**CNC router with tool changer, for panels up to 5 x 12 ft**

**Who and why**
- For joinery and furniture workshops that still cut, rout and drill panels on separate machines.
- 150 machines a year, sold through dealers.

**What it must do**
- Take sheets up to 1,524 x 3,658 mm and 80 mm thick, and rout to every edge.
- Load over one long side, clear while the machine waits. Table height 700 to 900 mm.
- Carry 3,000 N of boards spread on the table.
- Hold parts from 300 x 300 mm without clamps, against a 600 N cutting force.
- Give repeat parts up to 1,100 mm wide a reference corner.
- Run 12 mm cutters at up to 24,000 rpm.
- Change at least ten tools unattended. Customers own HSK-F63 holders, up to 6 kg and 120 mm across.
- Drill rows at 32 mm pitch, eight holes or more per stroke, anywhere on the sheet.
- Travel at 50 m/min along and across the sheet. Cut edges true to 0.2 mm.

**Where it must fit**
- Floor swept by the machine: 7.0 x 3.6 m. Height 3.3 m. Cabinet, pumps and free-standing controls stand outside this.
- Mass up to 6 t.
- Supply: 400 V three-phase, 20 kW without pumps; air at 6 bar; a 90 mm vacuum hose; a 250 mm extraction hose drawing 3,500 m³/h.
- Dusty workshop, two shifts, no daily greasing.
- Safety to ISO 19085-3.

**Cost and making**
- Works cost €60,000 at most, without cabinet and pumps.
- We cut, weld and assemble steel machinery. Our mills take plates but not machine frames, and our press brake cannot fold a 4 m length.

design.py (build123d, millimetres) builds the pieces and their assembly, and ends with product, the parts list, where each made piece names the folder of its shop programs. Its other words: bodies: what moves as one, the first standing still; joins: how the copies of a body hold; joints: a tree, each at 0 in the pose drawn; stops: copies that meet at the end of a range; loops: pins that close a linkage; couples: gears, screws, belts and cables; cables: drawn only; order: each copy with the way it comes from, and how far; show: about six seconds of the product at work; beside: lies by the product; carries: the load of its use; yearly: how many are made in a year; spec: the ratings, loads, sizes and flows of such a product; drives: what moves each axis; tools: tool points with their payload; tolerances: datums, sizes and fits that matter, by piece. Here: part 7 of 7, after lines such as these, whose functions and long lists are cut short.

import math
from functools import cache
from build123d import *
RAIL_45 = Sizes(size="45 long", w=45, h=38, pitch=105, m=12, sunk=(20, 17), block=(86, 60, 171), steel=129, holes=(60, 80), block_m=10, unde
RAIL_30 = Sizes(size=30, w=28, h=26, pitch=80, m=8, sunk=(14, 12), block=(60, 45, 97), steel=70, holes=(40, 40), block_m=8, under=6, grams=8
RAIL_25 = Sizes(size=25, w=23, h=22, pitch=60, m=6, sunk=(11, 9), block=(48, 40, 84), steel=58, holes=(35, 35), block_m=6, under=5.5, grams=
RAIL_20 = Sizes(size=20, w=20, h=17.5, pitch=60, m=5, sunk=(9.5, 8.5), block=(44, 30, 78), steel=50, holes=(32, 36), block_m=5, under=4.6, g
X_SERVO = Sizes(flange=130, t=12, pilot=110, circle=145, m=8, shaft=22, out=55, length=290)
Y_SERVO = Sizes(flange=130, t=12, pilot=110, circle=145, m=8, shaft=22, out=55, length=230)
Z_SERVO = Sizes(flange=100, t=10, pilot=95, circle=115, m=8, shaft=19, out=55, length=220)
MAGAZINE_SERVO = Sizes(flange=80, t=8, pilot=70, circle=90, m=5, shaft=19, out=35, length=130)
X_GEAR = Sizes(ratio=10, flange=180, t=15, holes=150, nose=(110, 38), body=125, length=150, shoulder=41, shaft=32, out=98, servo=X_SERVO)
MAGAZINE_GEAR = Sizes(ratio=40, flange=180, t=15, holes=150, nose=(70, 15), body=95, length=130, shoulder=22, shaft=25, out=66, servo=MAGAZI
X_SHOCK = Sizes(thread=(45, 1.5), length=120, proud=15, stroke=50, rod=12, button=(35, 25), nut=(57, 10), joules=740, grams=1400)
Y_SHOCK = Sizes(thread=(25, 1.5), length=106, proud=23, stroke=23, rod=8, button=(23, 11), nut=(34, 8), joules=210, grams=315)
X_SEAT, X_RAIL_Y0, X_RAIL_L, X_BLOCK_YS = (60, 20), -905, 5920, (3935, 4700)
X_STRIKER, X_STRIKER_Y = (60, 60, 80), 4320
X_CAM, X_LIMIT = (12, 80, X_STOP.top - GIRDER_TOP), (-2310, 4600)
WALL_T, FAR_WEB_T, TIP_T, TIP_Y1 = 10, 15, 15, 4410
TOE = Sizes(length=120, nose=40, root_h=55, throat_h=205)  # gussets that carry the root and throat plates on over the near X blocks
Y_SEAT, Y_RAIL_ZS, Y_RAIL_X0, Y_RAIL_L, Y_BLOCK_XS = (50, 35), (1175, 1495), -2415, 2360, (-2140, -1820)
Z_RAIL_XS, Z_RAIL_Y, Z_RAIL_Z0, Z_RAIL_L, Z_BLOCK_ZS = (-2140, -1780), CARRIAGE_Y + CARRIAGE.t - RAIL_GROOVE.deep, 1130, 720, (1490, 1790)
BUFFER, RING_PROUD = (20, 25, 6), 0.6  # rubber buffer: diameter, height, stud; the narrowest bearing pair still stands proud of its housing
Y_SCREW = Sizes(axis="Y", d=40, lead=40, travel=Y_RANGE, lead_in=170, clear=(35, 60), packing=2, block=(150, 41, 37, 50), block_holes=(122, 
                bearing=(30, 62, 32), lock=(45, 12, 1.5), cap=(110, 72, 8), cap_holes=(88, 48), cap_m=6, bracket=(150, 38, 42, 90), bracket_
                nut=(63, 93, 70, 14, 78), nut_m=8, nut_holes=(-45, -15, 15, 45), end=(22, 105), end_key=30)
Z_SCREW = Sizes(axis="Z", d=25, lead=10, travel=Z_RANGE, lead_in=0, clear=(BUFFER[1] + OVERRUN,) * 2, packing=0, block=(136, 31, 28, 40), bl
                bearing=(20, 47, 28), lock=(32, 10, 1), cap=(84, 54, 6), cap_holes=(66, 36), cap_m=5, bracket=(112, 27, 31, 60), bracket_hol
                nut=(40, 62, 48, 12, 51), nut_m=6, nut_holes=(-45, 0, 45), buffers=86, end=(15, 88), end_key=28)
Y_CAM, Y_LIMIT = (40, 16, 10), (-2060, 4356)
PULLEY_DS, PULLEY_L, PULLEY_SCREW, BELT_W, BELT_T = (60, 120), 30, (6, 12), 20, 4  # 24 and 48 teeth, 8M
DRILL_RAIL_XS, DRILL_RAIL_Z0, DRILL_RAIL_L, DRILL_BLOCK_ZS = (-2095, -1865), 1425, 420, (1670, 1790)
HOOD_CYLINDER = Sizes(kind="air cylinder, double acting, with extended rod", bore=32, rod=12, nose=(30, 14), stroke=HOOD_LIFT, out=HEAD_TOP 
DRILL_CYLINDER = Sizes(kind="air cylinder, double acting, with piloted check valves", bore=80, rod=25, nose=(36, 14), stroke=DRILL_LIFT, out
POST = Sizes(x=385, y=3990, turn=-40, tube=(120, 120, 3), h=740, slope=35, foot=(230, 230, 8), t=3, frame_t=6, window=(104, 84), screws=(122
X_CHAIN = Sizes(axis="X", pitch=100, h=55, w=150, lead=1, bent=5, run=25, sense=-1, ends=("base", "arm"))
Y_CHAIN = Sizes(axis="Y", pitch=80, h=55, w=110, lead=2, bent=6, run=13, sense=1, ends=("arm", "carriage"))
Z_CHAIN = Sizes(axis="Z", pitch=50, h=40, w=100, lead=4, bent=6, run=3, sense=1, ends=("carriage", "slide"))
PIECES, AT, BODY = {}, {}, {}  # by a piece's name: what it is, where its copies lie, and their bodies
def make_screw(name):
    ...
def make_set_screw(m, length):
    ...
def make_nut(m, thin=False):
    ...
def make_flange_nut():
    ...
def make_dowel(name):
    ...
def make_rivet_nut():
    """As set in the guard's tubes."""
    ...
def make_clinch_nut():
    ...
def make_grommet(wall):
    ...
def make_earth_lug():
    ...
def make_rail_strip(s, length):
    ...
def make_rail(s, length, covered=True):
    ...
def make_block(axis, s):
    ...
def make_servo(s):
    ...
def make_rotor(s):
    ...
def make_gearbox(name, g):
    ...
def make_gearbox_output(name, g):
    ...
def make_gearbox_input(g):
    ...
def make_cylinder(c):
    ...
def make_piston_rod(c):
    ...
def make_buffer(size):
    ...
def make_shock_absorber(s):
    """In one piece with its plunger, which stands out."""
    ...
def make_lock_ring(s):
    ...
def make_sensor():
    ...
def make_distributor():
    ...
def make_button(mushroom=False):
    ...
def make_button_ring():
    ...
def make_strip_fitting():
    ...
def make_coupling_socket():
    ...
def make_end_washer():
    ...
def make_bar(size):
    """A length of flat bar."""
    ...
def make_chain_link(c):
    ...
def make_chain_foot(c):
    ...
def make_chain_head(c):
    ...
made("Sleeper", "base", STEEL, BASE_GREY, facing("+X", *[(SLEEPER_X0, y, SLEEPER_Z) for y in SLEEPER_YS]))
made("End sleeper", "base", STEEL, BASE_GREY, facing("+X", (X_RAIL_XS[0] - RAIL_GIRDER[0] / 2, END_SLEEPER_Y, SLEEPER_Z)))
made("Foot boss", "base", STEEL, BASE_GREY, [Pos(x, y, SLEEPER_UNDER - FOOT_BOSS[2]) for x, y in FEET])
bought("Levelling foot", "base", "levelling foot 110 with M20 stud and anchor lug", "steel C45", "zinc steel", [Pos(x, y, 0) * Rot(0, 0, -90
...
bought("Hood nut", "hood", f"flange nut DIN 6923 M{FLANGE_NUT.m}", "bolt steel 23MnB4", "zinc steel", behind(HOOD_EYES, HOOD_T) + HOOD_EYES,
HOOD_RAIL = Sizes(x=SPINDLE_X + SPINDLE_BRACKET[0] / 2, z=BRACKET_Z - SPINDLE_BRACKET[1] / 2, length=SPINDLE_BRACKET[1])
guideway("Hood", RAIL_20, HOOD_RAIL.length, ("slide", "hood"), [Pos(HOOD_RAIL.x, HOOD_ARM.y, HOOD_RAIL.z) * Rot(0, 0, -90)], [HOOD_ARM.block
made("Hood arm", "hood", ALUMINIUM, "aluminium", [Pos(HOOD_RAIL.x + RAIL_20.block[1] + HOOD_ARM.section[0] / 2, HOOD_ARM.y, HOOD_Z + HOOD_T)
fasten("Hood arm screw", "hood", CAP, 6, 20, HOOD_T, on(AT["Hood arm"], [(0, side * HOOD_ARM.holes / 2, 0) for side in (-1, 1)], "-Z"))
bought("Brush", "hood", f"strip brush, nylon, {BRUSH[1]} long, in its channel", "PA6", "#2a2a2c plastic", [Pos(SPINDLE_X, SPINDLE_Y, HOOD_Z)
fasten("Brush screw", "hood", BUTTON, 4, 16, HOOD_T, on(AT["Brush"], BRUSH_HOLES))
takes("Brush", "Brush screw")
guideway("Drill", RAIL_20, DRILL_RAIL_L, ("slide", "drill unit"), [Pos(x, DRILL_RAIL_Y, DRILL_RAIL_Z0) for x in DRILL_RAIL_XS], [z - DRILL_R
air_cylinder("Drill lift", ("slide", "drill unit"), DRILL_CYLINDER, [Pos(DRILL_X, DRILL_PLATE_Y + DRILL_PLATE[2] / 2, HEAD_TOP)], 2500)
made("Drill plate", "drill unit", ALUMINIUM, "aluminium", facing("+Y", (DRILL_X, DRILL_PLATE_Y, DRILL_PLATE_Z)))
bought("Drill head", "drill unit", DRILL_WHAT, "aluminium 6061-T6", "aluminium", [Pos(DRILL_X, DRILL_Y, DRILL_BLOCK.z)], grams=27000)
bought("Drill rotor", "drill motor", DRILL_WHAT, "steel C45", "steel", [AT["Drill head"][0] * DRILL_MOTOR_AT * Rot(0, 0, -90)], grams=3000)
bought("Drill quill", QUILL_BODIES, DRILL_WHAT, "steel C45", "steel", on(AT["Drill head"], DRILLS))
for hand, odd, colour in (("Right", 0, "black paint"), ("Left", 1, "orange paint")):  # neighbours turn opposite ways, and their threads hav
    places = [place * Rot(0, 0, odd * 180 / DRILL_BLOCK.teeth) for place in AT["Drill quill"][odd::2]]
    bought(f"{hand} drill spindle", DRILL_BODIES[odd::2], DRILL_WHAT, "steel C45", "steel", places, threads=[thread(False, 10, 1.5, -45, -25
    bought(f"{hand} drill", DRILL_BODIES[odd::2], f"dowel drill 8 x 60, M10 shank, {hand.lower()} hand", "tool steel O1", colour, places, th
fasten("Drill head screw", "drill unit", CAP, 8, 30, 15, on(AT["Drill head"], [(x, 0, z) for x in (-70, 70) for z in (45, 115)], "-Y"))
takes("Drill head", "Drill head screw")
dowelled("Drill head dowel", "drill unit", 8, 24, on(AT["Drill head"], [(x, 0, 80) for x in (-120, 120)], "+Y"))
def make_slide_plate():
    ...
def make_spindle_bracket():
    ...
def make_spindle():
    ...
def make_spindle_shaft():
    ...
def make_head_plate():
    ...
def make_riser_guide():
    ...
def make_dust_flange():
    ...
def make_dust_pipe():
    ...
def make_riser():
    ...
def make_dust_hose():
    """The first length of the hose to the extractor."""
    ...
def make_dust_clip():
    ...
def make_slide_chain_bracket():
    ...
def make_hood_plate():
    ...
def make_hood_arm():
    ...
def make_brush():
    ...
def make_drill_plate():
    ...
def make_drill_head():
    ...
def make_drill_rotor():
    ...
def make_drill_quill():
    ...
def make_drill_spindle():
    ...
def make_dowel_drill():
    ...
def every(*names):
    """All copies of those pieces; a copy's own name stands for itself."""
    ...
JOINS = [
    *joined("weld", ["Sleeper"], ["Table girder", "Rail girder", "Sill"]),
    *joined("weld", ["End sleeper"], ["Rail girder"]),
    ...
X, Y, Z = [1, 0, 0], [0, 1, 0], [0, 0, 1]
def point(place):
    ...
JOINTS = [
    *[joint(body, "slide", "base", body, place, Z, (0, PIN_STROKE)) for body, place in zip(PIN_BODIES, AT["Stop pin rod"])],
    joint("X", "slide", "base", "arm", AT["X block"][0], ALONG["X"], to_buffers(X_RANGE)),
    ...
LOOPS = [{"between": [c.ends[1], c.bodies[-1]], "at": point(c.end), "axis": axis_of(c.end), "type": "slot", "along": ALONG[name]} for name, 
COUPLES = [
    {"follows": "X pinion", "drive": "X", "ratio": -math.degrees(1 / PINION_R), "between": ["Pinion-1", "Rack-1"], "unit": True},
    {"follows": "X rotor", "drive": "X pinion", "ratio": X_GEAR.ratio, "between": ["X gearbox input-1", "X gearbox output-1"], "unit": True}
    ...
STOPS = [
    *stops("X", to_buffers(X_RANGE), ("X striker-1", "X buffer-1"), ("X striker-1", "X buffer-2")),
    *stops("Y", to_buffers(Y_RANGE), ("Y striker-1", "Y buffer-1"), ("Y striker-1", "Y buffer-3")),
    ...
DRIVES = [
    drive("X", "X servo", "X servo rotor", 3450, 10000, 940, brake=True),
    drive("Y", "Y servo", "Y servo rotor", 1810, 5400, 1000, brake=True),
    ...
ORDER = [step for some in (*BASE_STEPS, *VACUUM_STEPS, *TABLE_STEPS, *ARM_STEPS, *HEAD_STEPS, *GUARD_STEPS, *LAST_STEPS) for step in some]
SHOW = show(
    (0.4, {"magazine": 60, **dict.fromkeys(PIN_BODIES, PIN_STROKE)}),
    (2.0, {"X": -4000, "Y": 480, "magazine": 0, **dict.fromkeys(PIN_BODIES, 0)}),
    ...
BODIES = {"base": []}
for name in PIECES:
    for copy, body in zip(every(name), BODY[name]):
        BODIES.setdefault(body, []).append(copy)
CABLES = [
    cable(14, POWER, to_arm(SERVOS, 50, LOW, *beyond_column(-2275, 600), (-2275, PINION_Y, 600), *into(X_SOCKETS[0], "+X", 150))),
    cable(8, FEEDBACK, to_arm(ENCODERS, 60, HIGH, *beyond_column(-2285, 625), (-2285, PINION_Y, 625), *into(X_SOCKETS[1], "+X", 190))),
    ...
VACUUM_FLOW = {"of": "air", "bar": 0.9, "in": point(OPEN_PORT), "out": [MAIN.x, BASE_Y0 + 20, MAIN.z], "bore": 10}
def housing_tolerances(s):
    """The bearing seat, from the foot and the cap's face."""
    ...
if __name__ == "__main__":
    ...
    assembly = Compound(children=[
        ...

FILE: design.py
        *[place * make_strip_fitting() for place in AT["Strip fitting"]],  # Strip fitting
        *[place * make_coupling_socket() for place in AT["Vacuum coupling"]],  # Vacuum coupling
        *[place * make_coupling_socket() for place in AT["Air coupling"]],  # Air coupling
        *[place * make_nut(10, thin=True) for place in AT["Coupling nut"]],  # Coupling nut
        AT["Vacuum main"][0] * make_vacuum_main(),  # Vacuum main-1
        AT["Main cap"][0] * make_main_cap(),  # Main cap-1
        *[place * make_pipe_clip() for place in AT["Pipe clip"]],  # Pipe clip
        *[place * make_screw("Pipe clip screw") for place in AT["Pipe clip screw"]],  # Pipe clip screw
        *[place * make_saddle() for place in AT["Saddle"]],  # Saddle
        AT["Elbow"][0] * make_elbow(),  # Elbow-1
        AT["Tee"][0] * make_tee(),  # Tee-1
        *[place * make_short_nipple() for place in AT["Short nipple"]],  # Short nipple
        AT["Long nipple"][0] * make_long_nipple(),  # Long nipple-1
        *[place * make_field_valve() for place in AT["Field valve"]],  # Field valve
        AT["Angle valve"][0] * make_angle_valve(),  # Angle valve-1
        AT["Relief valve"][0] * make_relief_valve(),  # Relief valve-1
        AT["Hose A"][0] * make_hose(0),  # Hose A-1
        AT["Hose B"][0] * make_hose(1),  # Hose B-1
        AT["Hose C"][0] * make_hose(2),  # Hose C-1
        AT["Hose D"][0] * make_hose(3),  # Hose D-1
        *[place * make_hose_clip() for place in AT["Hose clip"]],  # Hose clip
        AT["Feed hose"][0] * make_feed_hose(),  # Feed hose-1
        AT["Feed clip"][0] * make_feed_clip(),  # Feed clip-1
        AT["Pedestal foot"][0] * make_pedestal_foot(),  # Pedestal foot-1
        AT["Pedestal tube"][0] * make_pedestal_tube(),  # Pedestal tube-1
        AT["Pedestal frame"][0] * make_pedestal_frame(),  # Pedestal frame-1
        AT["Pedestal top"][0] * make_pedestal_top(),  # Pedestal top-1
        *[place * make_screw("Pedestal screw") for place in AT["Pedestal screw"]],  # Pedestal screw
        AT["Pedestal grommet"][0] * make_grommet(POST.tube[2]),  # Pedestal grommet-1
        AT["Start button"][0] * make_button(),  # Start button-1
        AT["Reset button"][0] * make_button(),  # Reset button-1
        AT["Pedestal stop button"][0] * make_button(mushroom=True),  # Pedestal stop button-1
        *[place * make_x_rail_seat() for place in AT["X rail seat"]],  # X rail seat
        AT["Rack seat"][0] * make_rack_seat(),  # Rack seat-1
        *[place * make_x_rail_bed() for place in AT["X rail bed"]],  # X rail bed

        AT["Rack bed"][0] * make_rack_bed(),  # Rack bed-1
        *[place * make_x_block_bed() for place in AT["X block bed"]],  # X block bed
        *[place * make_rail(RAIL_45, X_RAIL_L) for place in AT["X rail"]],  # X rail
        *[place * make_rail_strip(RAIL_45, X_RAIL_L) for place in AT["X rail strip"]],  # X rail strip
        *[place * make_block("X", RAIL_45) for place in AT["X block"]],  # X block
        *[place * make_screw("X rail screw") for place in AT["X rail screw"]],  # X rail screw
        *[place * make_screw("X block screw") for place in AT["X block screw"]],  # X block screw
        AT["Rack"][0] * make_rack(),  # Rack-1
        AT["Pinion"][0] * make_pinion(),  # Pinion-1
        *[place * make_screw("Rack screw") for place in AT["Rack screw"]],  # Rack screw
        *[place * make_x_stop() for place in AT["X stop"]],  # X stop
        AT["X striker"][0] * make_bar(X_STRIKER),  # X striker-1
        *[place * make_shock_absorber(X_SHOCK) for place in AT["X buffer"]],  # X buffer
        *[place * make_lock_ring(X_SHOCK) for place in AT["X buffer nut"]],  # X buffer nut
        AT["X switch"][0] * make_sensor(),  # X switch-1
        AT["X limit switch"][0] * make_sensor(),  # X limit switch-1
        *[place * make_bar(X_CAM) for place in AT["X cam"]],  # X cam
        AT["X motor plate"][0] * make_x_motor_plate(),  # X motor plate-1
        *[place * make_screw("X motor plate screw") for place in AT["X motor plate screw"]],  # X motor plate screw
        AT["X gearbox"][0] * make_gearbox("X", X_GEAR),  # X gearbox-1
        AT["X gearbox output"][0] * make_gearbox_output("X", X_GEAR),  # X gearbox output-1
        AT["X gearbox input"][0] * make_gearbox_input(X_GEAR),  # X gearbox input-1
        *[place * make_screw("X gearbox screw") for place in AT["X gearbox screw"]],  # X gearbox screw
        AT["X servo"][0] * make_servo(X_SERVO),  # X servo-1
        AT["X servo rotor"][0] * make_rotor(X_SERVO),  # X servo rotor-1
        *[place * make_screw("X servo screw") for place in AT["X servo screw"]],  # X servo screw
        AT["X shaft washer"][0] * make_end_washer(),  # X shaft washer-1
        AT["X shaft screw"][0] * make_screw("X shaft screw"),  # X shaft screw-1
        AT["Pinion guard"][0] * make_pinion_guard(),  # Pinion guard-1
        *[place * make_screw("Pinion guard screw") for place in AT["Pinion guard screw"]],  # Pinion guard screw
        AT["Pinion greaser"][0] * make_pinion_greaser(),  # Pinion greaser-1
        AT["Greaser nut"][0] * make_nut(10, thin=True),  # Greaser nut-1
        AT["Grease pump"][0] * make_grease_pump(),  # Grease pump-1
        *[place * make_screw("Grease pump screw") for place in AT["Grease pump screw"]],  # Grease pump screw
        AT["Chain packing"][0] * make_chain_packing(),  # Chain packing-1
        AT["X chain foot"][0] * make_chain_foot(X_CHAIN),  # X chain foot-1
        *[place * make_chain_link(X_CHAIN) for place in AT["X chain link"]],  # X chain link
        AT["X chain head"][0] * make_chain_head(X_CHAIN),  # X chain head-1
        *[place * make_screw("X chain foot screw") for place in AT["X chain foot screw"]],  # X chain foot screw
        *[place * make_screw("X chain head screw") for place in AT["X chain head screw"]],  # X chain head screw
        *[place * make_nut(6) for place in AT["X chain foot nut"]],  # X chain foot nut
        *[place * make_box_rail() for place in AT["Box rail"]],  # Box rail
        AT["Terminal box"][0] * make_terminal_box(),  # Terminal box-1
        *[place * make_screw("Terminal box screw") for place in AT["Terminal box screw"]],  # Terminal box screw
        AT["Entry plate"][0] * make_entry_plate(),  # Entry plate-1
        *[place * make_screw("Entry plate screw") for place in AT["Entry plate screw"]],  # Entry plate screw
        *[place * make_nut(5) for place in AT["Entry plate nut"]],  # Entry plate nut
        AT["Connector plate"][0] * make_connector_plate(),  # Connector plate-1
        *[place * make_screw("Connector plate screw") for place in AT["Connector plate screw"]],  # Connector plate screw
        *[place * make_air_bulkhead() for place in AT["Air bulkhead"]],  # Air bulkhead
        *[place * make_nut(20, thin=True) for place in AT["Bulkhead nut"]],  # Bulkhead nut
        *[place * make_cabinet_socket() for place in AT["Cabinet socket"]],  # Cabinet socket
        *[place * make_screw("Cabinet socket screw") for place in AT["Cabinet socket screw"]],  # Cabinet socket screw
        *[place * make_earth_lug() for place in AT["Earth lug"]],  # Earth lug
        *[place * make_screw("Earth screw") for place in AT["Earth screw"]],  # Earth screw
        AT["Arm foot"][0] * make_arm_foot(),  # Arm foot-1
        AT["Near web"][0] * make_near_web(),  # Near web-1
        AT["Far web"][0] * make_far_web(),  # Far web-1
        AT["Root plate"][0] * make_root_plate(),  # Root plate-1
        AT["Throat plate"][0] * make_throat_plate(),  # Throat plate-1
        *[place * make_diaphragm() for place in AT["Diaphragm"]],  # Diaphragm
        AT["Soffit plate"][0] * make_soffit_plate(),  # Soffit plate-1
        AT["Tip plate"][0] * make_tip_plate(),  # Tip plate-1
        AT["Tip grommet"][0] * make_grommet(WALL_T),  # Tip grommet-1
        AT["Top plate"][0] * make_top_plate(),  # Top plate-1
        *[place * make_gusset() for place in AT["Gusset"]],  # Gusset
        AT["Root toe"][0] * make_toe(TOE.root_h),  # Root toe-1
        AT["Throat toe"][0] * make_toe(TOE.throat_h),  # Throat toe-1
        *[place * make_y_rail_seat() for place in AT["Y rail seat"]],  # Y rail seat
        AT["Cable duct"][0] * make_cable_duct(),  # Cable duct-1
        AT["Root cover"][0] * make_root_cover(),  # Root cover-1
        AT["Tip cover"][0] * make_tip_cover(),  # Tip cover-1
        *[place * make_screw("Cover screw") for place in AT["Cover screw"]],  # Cover screw
        AT["Air unit"][0] * make_air_unit(),  # Air unit-1
        *[place * make_screw("Air unit screw") for place in AT["Air unit screw"]],  # Air unit screw
        *[place * make_rail(RAIL_30, Y_RAIL_L) for place in AT["Y rail"]],  # Y rail
        *[place * make_y_rail_bed() for place in AT["Y rail bed"]],  # Y rail bed
        *[place * make_rail_strip(RAIL_30, Y_RAIL_L) for place in AT["Y rail strip"]],  # Y rail strip
        *[place * make_block("Y", RAIL_30) for place in AT["Y block"]],  # Y block
        *[place * make_screw("Y rail screw") for place in AT["Y rail screw"]],  # Y rail screw
        *[place * make_screw("Y block screw") for place in AT["Y block screw"]],  # Y block screw
        *[place * make_housing(Y_SCREW) for place in AT["Y housing"]],  # Y housing
        *[place * make_screw("Y housing screw") for place in AT["Y housing screw"]],  # Y housing screw
        *[place * make_dowel("Y housing dowel") for place in AT["Y housing dowel"]],  # Y housing dowel
        *[place * make_outer_ring(Y_SCREW) for place in AT["Y bearing outer ring"]],  # Y bearing outer ring
        *[place * make_inner_ring(Y_SCREW) for place in AT["Y bearing inner ring"]],  # Y bearing inner ring
        AT["Y bearing cap"][0] * make_bearing_cap(Y_SCREW),  # Y bearing cap-1
        *[place * make_screw("Y cap screw") for place in AT["Y cap screw"]],  # Y cap screw
        *[place * make_lock_nut(Y_SCREW) for place in AT["Y lock nut"]],  # Y lock nut
        AT["Y ball screw"][0] * make_ball_screw(Y_SCREW),  # Y ball screw-1
        AT["Y ball nut"][0] * make_ball_nut(Y_SCREW),  # Y ball nut-1
        AT["Y nut bracket"][0] * make_nut_bracket(Y_SCREW),  # Y nut bracket-1
        *[place * make_screw("Y nut screw") for place in AT["Y nut screw"]],  # Y nut screw
        *[place * make_screw("Y nut bracket screw") for place in AT["Y nut bracket screw"]],  # Y nut bracket screw
        *[place * make_y_stop() for place in AT["Y stop"]],  # Y stop
        *[place * make_shock_absorber(Y_SHOCK) for place in AT["Y buffer"]],  # Y buffer
        *[place * make_lock_ring(Y_SHOCK) for place in AT["Y buffer nut"]],  # Y buffer nut
        *[place * make_y_striker() for place in AT["Y striker"]],  # Y striker
        *[place * make_screw("Y striker screw") for place in AT["Y striker screw"]],  # Y striker screw
        *[place * make_bar(Y_CAM) for place in AT["Y cam"]],  # Y cam
        AT["Y limit switch"][0] * make_sensor(),  # Y limit switch-1
        *[place * make_y_packing() for place in AT["Y packing"]],  # Y packing
        AT["Y switch"][0] * make_sensor(),  # Y switch-1
        AT["Y motor plate"][0] * make_y_motor_plate(),  # Y motor plate-1
        *[place * make_screw("Y motor plate screw") for place in AT["Y motor plate screw"]],  # Y motor plate screw
        AT["Y servo"][0] * make_servo(Y_SERVO),  # Y servo-1
        AT["Y servo rotor"][0] * make_rotor(Y_SERVO),  # Y servo rotor-1
        *[place * make_screw("Y servo screw") for place in AT["Y servo screw"]],  # Y servo screw
        AT["Motor pulley"][0] * make_pulley(*PULLEY_SEATS["Motor pulley"]),  # Motor pulley-1
        AT["Screw pulley"][0] * make_pulley(*PULLEY_SEATS["Screw pulley"]),  # Screw pulley-1
        AT["Motor pulley set screw"][0] * make_set_screw(*PULLEY_SCREW),  # Motor pulley set screw-1
        AT["Screw pulley set screw"][0] * make_set_screw(*PULLEY_SCREW),  # Screw pulley set screw-1
        AT["Y belt"][0] * make_y_belt(),  # Y belt-1
        AT["Belt guard"][0] * make_belt_guard(),  # Belt guard-1
        *[place * make_belt_guard_end() for place in AT["Belt guard end"]],  # Belt guard end
        *[place * make_screw("Belt guard screw") for place in AT["Belt guard screw"]],  # Belt guard screw
        AT["Belt shield"][0] * make_belt_shield(),  # Belt shield-1
        *[place * make_screw("Belt shield screw") for place in AT["Belt shield screw"]],  # Belt shield screw
        AT["Y chain foot"][0] * make_chain_foot(Y_CHAIN),  # Y chain foot-1
        *[place * make_chain_link(Y_CHAIN) for place in AT["Y chain link"]],  # Y chain link
        AT["Y chain head"][0] * make_chain_head(Y_CHAIN),  # Y chain head-1
        *[place * make_screw("Y chain foot screw") for place in AT["Y chain foot screw"]],  # Y chain foot screw
        *[place * make_screw("Y chain head screw") for place in AT["Y chain head screw"]],  # Y chain head screw
        AT["Magazine stand"][0] * make_magazine_stand(),  # Magazine stand-1
        AT["Stand plate"][0] * make_stand_plate(),  # Stand plate-1
        AT["Magazine gearbox"][0] * make_gearbox("Magazine", MAGAZINE_GEAR),  # Magazine gearbox-1
        AT["Magazine gearbox output"][0] * make_gearbox_output("Magazine", MAGAZINE_GEAR),  # Magazine gearbox output-1
        AT["Magazine gearbox input"][0] * make_gearbox_input(MAGAZINE_GEAR),  # Magazine gearbox input-1
        *[place * make_screw("Magazine gearbox screw") for place in AT["Magazine gearbox screw"]],  # Magazine gearbox screw
        AT["Magazine servo"][0] * make_servo(MAGAZINE_SERVO),  # Magazine servo-1
        AT["Magazine servo rotor"][0] * make_rotor(MAGAZINE_SERVO),  # Magazine servo rotor-1
        *[place * make_screw("Magazine servo screw") for place in AT["Magazine servo screw"]],  # Magazine servo screw
        AT["Magazine hub"][0] * make_magazine_hub(),  # Magazine hub-1
        AT["Magazine shaft washer"][0] * make_end_washer(),  # Magazine shaft washer-1
        AT["Magazine shaft screw"][0] * make_screw("Magazine shaft screw"),  # Magazine shaft screw-1
        AT["Magazine disc"][0] * make_magazine_disc(),  # Magazine disc-1
        *[place * make_screw("Disc screw") for place in AT["Disc screw"]],  # Disc screw
        *[place * make_tool_fork() for place in AT["Tool fork"]],  # Tool fork
        *[place * make_screw("Fork screw") for place in AT["Fork screw"]],  # Fork screw
        *[place * make_dowel("Fork dowel") for place in AT["Fork dowel"]],  # Fork dowel
        AT["Magazine lid"][0] * make_magazine_lid(),  # Magazine lid-1
        AT["Magazine rim"][0] * make_magazine_rim(),  # Magazine rim-1
        *[place * make_lid_post() for place in AT["Lid post"]],  # Lid post
        *[place * make_screw("Magazine lid screw") for place in AT["Magazine lid screw"]],  # Magazine lid screw
        AT["Magazine switch"][0] * make_sensor(),  # Magazine switch-1
        *[place * make_tool_holder() for place in AT["Tool holder"]],  # Tool holder
        *[place * make_cutter() for place in AT["Cutter"]],  # Cutter
        AT["Guard flange"][0] * make_guard_flange(),  # Guard flange-1
        *[place * make_screw("Guard screw") for place in AT["Guard screw"]],  # Guard screw
        *[place * make_guard_arm() for place in AT["Guard arm"]],  # Guard arm
        *[place * make_guard_upright() for place in AT["Guard upright"]],  # Guard upright
        *[place * make_tube_plug() for place in AT["Tube plug"]],  # Tube plug
        *[place * make_guard_rail() for place in AT["Guard rail"]],  # Guard rail
        AT["Fascia"][0] * make_fascia(),  # Fascia-1
        AT["Top bar"][0] * make_top_bar(),  # Top bar-1
        AT["Curtain bar"][0] * make_curtain_bar(),  # Curtain bar-1
        AT["Drop tube"][0] * make_drop_tube(),  # Drop tube-1
        AT["Mast"][0] * make_mast(),  # Mast-1
        AT["Bar post"][0] * make_bar_post(),  # Bar post-1
        AT["Fan post"][0] * make_fan_post(),  # Fan post-1
        AT["Work lamp"][0] * make_work_lamp(),  # Work lamp-1
        AT["Lamp nut"][0] * make_nut(12, thin=True),  # Lamp nut-1
        AT["Signal tower"][0] * make_signal_tower(),  # Signal tower-1
        *[place * make_screw("Signal tower screw") for place in AT["Signal tower screw"]],  # Signal tower screw
        AT["Window"][0] * make_window(),  # Window-1
        AT["Kick pane"][0] * make_kick_pane(),  # Kick pane-1
        AT["Tray"][0] * make_tray(),  # Tray-1
        *[place * make_screw("Window screw") for place in AT["Window screw"]],  # Window screw
        *[place * make_screw("Kick pane screw") for place in AT["Kick pane screw"]],  # Kick pane screw
        *[place * make_screw("Tray screw") for place in AT["Tray screw"]],  # Tray screw
        AT["Guard stop button"][0] * make_button(mushroom=True),  # Guard stop button-1
        *[place * make_button_ring() for place in AT["Button ring"]],  # Button ring
        AT["Pendant"][0] * make_pendant(),  # Pendant-1
        *[place * make_screw("Pendant screw") for place in AT["Pendant screw"]],  # Pendant screw
        AT["Fan"][0] * make_fan(),  # Fan-1
        *[place * make_screw("Fan screw") for place in AT["Fan screw"]],  # Fan screw
        *[place * make_tie_post() for place in AT["Tie post"]],  # Tie post
        AT["Tie rail"][0] * make_tie_rail(),  # Tie rail-1
        AT["Cord clip"][0] * make_cord_clip(),  # Cord clip-1
        AT["Side curtain"][0] * make_curtain("Side curtain"),  # Side curtain-1
        AT["Beam curtain"][0] * make_curtain("Beam curtain"),  # Beam curtain-1
        AT["Far curtain"][0] * make_curtain("Far curtain"),  # Far curtain-1
        AT["Side curtain ply"][0] * make_curtain("Side curtain", ply=True),  # Side curtain ply-1
        AT["Beam curtain ply"][0] * make_curtain("Beam curtain", ply=True),  # Beam curtain ply-1
        AT["Far curtain ply"][0] * make_curtain("Far curtain", ply=True),  # Far curtain ply-1
        *[place * make_screw("Side curtain screw") for place in AT["Side curtain screw"]],  # Side curtain screw
        *[place * make_screw("Beam curtain screw") for place in AT["Beam curtain screw"]],  # Beam curtain screw
        *[place * make_screw("Far curtain screw") for place in AT["Far curtain screw"]],  # Far curtain screw
        *[place * make_rivet_nut() for place in AT["Rivet nut"]],  # Rivet nut
        AT["Carriage plate"][0] * make_carriage_plate(),  # Carriage plate-1
        *[place * make_rail(RAIL_25, Z_RAIL_L) for place in AT["Z rail"]],  # Z rail
        *[place * make_rail_strip(RAIL_25, Z_RAIL_L) for place in AT["Z rail strip"]],  # Z rail strip
        *[place * make_block("Z", RAIL_25) for place in AT["Z block"]],  # Z block
        *[place * make_screw("Z rail screw") for place in AT["Z rail screw"]],  # Z rail screw
        *[place * make_screw("Z block screw") for place in AT["Z block screw"]],  # Z block screw
        *[place * make_housing(Z_SCREW) for place in AT["Z housing"]],  # Z housing
        *[place * make_screw("Z housing screw") for place in AT["Z housing screw"]],  # Z housing screw
        *[place * make_dowel("Z housing dowel") for place in AT["Z housing dowel"]],  # Z housing dowel
        *[place * make_outer_ring(Z_SCREW) for place in AT["Z bearing outer ring"]],  # Z bearing outer ring
        *[place * make_inner_ring(Z_SCREW) for place in AT["Z bearing inner ring"]],  # Z bearing inner ring
        AT["Z bearing cap"][0] * make_bearing_cap(Z_SCREW),  # Z bearing cap-1
        *[place * make_screw("Z cap screw") for place in AT["Z cap screw"]],  # Z cap screw
        *[place * make_lock_nut(Z_SCREW) for place in AT["Z lock nut"]],  # Z lock nut
        AT["Z ball screw"][0] * make_ball_screw(Z_SCREW),  # Z ball screw-1
        AT["Z ball nut"][0] * make_ball_nut(Z_SCREW),  # Z ball nut-1
        AT["Z nut bracket"][0] * make_nut_bracket(Z_SCREW),  # Z nut bracket-1
        *[place * make_screw("Z nut screw") for place in AT["Z nut screw"]],  # Z nut screw
        *[place * make_screw("Z nut bracket screw") for place in AT["Z nut bracket screw"]],  # Z nut bracket screw
        *[place * make_buffer(BUFFER) for place in AT["Z buffer"]],  # Z buffer
        AT["Z switch"][0] * make_sensor(),  # Z switch-1
        *[place * make_nut(12, thin=True) for place in AT["Switch nut"]],  # Switch nut
        AT["Z limit switch"][0] * make_sensor(),  # Z limit switch-1
        *[place * make_limit_bracket() for place in AT["Limit bracket"]],  # Limit bracket
        *[place * make_screw("Limit bracket screw") for place in AT["Limit bracket screw"]],  # Limit bracket screw
        *[place * make_nut(12, thin=True) for place in AT["Limit nut"]],  # Limit nut
        *[place * make_distributor() for place in AT["Grease distributor"]],  # Grease distributor
        *[place * make_screw("Y distributor screw") for place in AT["Y distributor screw"]],  # Y distributor screw
        *[place * make_screw("Z distributor screw") for place in AT["Z distributor screw"]],  # Z distributor screw
        AT["Z motor plate"][0] * make_z_motor_plate(),  # Z motor plate-1
        *[place * make_screw("Z motor plate screw") for place in AT["Z motor plate screw"]],  # Z motor plate screw
        *[place * make_dowel("Z motor dowel") for place in AT["Z motor dowel"]],  # Z motor dowel
        AT["Z servo"][0] * make_servo(Z_SERVO),  # Z servo-1
        AT["Z servo rotor"][0] * make_rotor(Z_SERVO),  # Z servo rotor-1
        *[place * make_screw("Z servo screw") for place in AT["Z servo screw"]],  # Z servo screw
        AT["Z coupling"][0] * make_z_coupling(),  # Z coupling-1
        *[place * make_screw("Coupling screw") for place in AT["Coupling screw"]],  # Coupling screw
        AT["Shelf"][0] * make_shelf(),  # Shelf-1
        *[place * make_screw("Shelf screw") for place in AT["Shelf screw"]],  # Shelf screw
        *[place * make_valve_island() for place in AT["Valve island"]],  # Valve island
        *[place * make_screw("Island screw") for place in AT["Island screw"]],  # Island screw
        AT["Head regulator"][0] * make_head_regulator(),  # Head regulator-1
        *[place * make_screw("Regulator screw") for place in AT["Regulator screw"]],  # Regulator screw
        AT["Y chain bracket"][0] * make_y_chain_bracket(),  # Y chain bracket-1
        *[place * make_screw("Y bracket screw") for place in AT["Y bracket screw"]],  # Y bracket screw
        AT["Z chain foot"][0] * make_chain_foot(Z_CHAIN),  # Z chain foot-1
        *[place * make_chain_link(Z_CHAIN) for place in AT["Z chain link"]],  # Z chain link
        AT["Z chain head"][0] * make_chain_head(Z_CHAIN),  # Z chain head-1
        *[place * make_screw("Z chain foot screw") for place in AT["Z chain foot screw"]],  # Z chain foot screw
        *[place * make_screw("Z chain head screw") for place in AT["Z chain head screw"]],  # Z chain head screw
        AT["Z chain bracket"][0] * make_z_chain_bracket(),  # Z chain bracket-1
        *[place * make_screw("Z bracket screw") for place in AT["Z bracket screw"]],  # Z bracket screw
        *[place * make_junction_box() for place in AT["Junction box"]],  # Junction box
        *[place * make_box_lid() for place in AT["Box lid"]],  # Box lid
        *[place * make_sensor_board() for place in AT["Sensor board"]],  # Sensor board
        *[place * make_screw("Board screw") for place in AT["Board screw"]],  # Board screw
        *[place * make_screw("Lid screw") for place in AT["Lid screw"]],  # Lid screw
        *[place * make_screw("Head box screw") for place in AT["Head box screw"]],  # Head box screw
        *[place * make_screw("Base box screw") for place in AT["Base box screw"]],  # Base box screw
        *[place * make_box_grommet() for place in AT["Box grommet"]],  # Box grommet
        *[place * make_clinch_nut() for place in AT["Clinch nut"]],  # Clinch nut
        AT["Slide plate"][0] * make_slide_plate(),  # Slide plate-1
        AT["Spindle bracket"][0] * make_spindle_bracket(),  # Spindle bracket-1
        *[place * make_screw("Bracket screw") for place in AT["Bracket screw"]],  # Bracket screw
        AT["Spindle"][0] * make_spindle(),  # Spindle-1
        AT["Spindle shaft"][0] * make_spindle_shaft(),  # Spindle shaft-1
        *[place * make_screw("Spindle screw") for place in AT["Spindle screw"]],  # Spindle screw
        *[place * make_dowel("Bracket dowel") for place in AT["Bracket dowel"]],  # Bracket dowel
        *[place * make_dowel("Spindle dowel") for place in AT["Spindle dowel"]],  # Spindle dowel
        AT["Head plate"][0] * make_head_plate(),  # Head plate-1
        *[place * make_screw("Head plate screw") for place in AT["Head plate screw"]],  # Head plate screw
        AT["Riser guide"][0] * make_riser_guide(),  # Riser guide-1
        AT["Dust flange"][0] * make_dust_flange(),  # Dust flange-1
        AT["Dust pipe"][0] * make_dust_pipe(),  # Dust pipe-1
        *[place * make_screw("Dust flange screw") for place in AT["Dust flange screw"]],  # Dust flange screw
        AT["Dust hose"][0] * make_dust_hose(),  # Dust hose-1
        AT["Dust clip"][0] * make_dust_clip(),  # Dust clip-1
        AT["Slide chain bracket"][0] * make_slide_chain_bracket(),  # Slide chain bracket-1
        *[place * make_screw("Slide bracket screw") for place in AT["Slide bracket screw"]],  # Slide bracket screw
        *[place * make_cylinder(HOOD_CYLINDER) for place in AT["Hood cylinder"]],  # Hood cylinder
        *[place * make_piston_rod(HOOD_CYLINDER) for place in AT["Hood rod"]],  # Hood rod
        AT["Hood plate"][0] * make_hood_plate(),  # Hood plate-1
        AT["Riser"][0] * make_riser(),  # Riser-1
        *[place * make_flange_nut() for place in AT["Hood nut"]],  # Hood nut
        AT["Hood rail"][0] * make_rail(RAIL_20, HOOD_RAIL.length, covered=False),  # Hood rail-1
        AT["Hood block"][0] * make_block("Hood", RAIL_20),  # Hood block-1
        *[place * make_screw("Hood rail screw") for place in AT["Hood rail screw"]],  # Hood rail screw
        *[place * make_screw("Hood block screw") for place in AT["Hood block screw"]],  # Hood block screw
        AT["Hood arm"][0] * make_hood_arm(),  # Hood arm-1
        *[place * make_screw("Hood arm screw") for place in AT["Hood arm screw"]],  # Hood arm screw
        AT["Brush"][0] * make_brush(),  # Brush-1
        *[place * make_screw("Brush screw") for place in AT["Brush screw"]],  # Brush screw
        *[place * make_rail(RAIL_20, DRILL_RAIL_L, covered=False) for place in AT["Drill rail"]],  # Drill rail
        *[place * make_block("Drill", RAIL_20) for place in AT["Drill block"]],  # Drill block
        *[place * make_screw("Drill rail screw") for place in AT["Drill rail screw"]],  # Drill rail screw
        *[place * make_screw("Drill block screw") for place in AT["Drill block screw"]],  # Drill block screw
        AT["Drill lift cylinder"][0] * make_cylinder(DRILL_CYLINDER),  # Drill lift cylinder-1
        AT["Drill lift rod"][0] * make_piston_rod(DRILL_CYLINDER),  # Drill lift rod-1
        AT["Drill plate"][0] * make_drill_plate(),  # Drill plate-1
        AT["Drill head"][0] * make_drill_head(),  # Drill head-1
        AT["Drill rotor"][0] * make_drill_rotor(),  # Drill rotor-1
        *[place * make_drill_quill() for place in AT["Drill quill"]],  # Drill quill
        *[place * make_drill_spindle() for place in AT["Right drill spindle"]],  # Right drill spindle
        *[place * make_dowel_drill() for place in AT["Right drill"]],  # Right drill
        *[place * make_drill_spindle() for place in AT["Left drill spindle"]],  # Left drill spindle
        *[place * make_dowel_drill() for place in AT["Left drill"]],  # Left drill
        *[place * make_screw("Drill head screw") for place in AT["Drill head screw"]],  # Drill head screw
        *[place * make_dowel("Drill head dowel") for place in AT["Drill head dowel"]],  # Drill head dowel
    ])

product = {
    "name": "CNC router with tool changer",
    "yearly": 150,
    "pieces": PIECES,
    "bodies": BODIES,
    "joins": JOINS,
    "joints": JOINTS,
    "stops": STOPS,
    "loops": LOOPS,
    "couples": COUPLES,
    "drives": DRIVES,
    "tools": [{"on": "Spindle shaft-1", "at": point(SPINDLE_AT), "payload_kg": 6}],
    "cables": CABLES,
    "order": ORDER,
    "show": SHOW,
    "carries": [{"on": every("Stop grid", "End grid", "Middle grid", "Corner grid"), "newtons": 3000}],
    "beside": every("Pedestal foot", "Pedestal tube", "Pedestal frame"),
    "tolerances": {f"{s.axis} housing": housing_tolerances(s) for s in (Y_SCREW, Z_SCREW)},
    "spec": {"grams": 4500000, "volts": 400, "watts": 20000, "loads": [{"on": "Cutter-1", "newtons": 600, "way": Y}], "flows": [VACUUM_FLOW]},
}
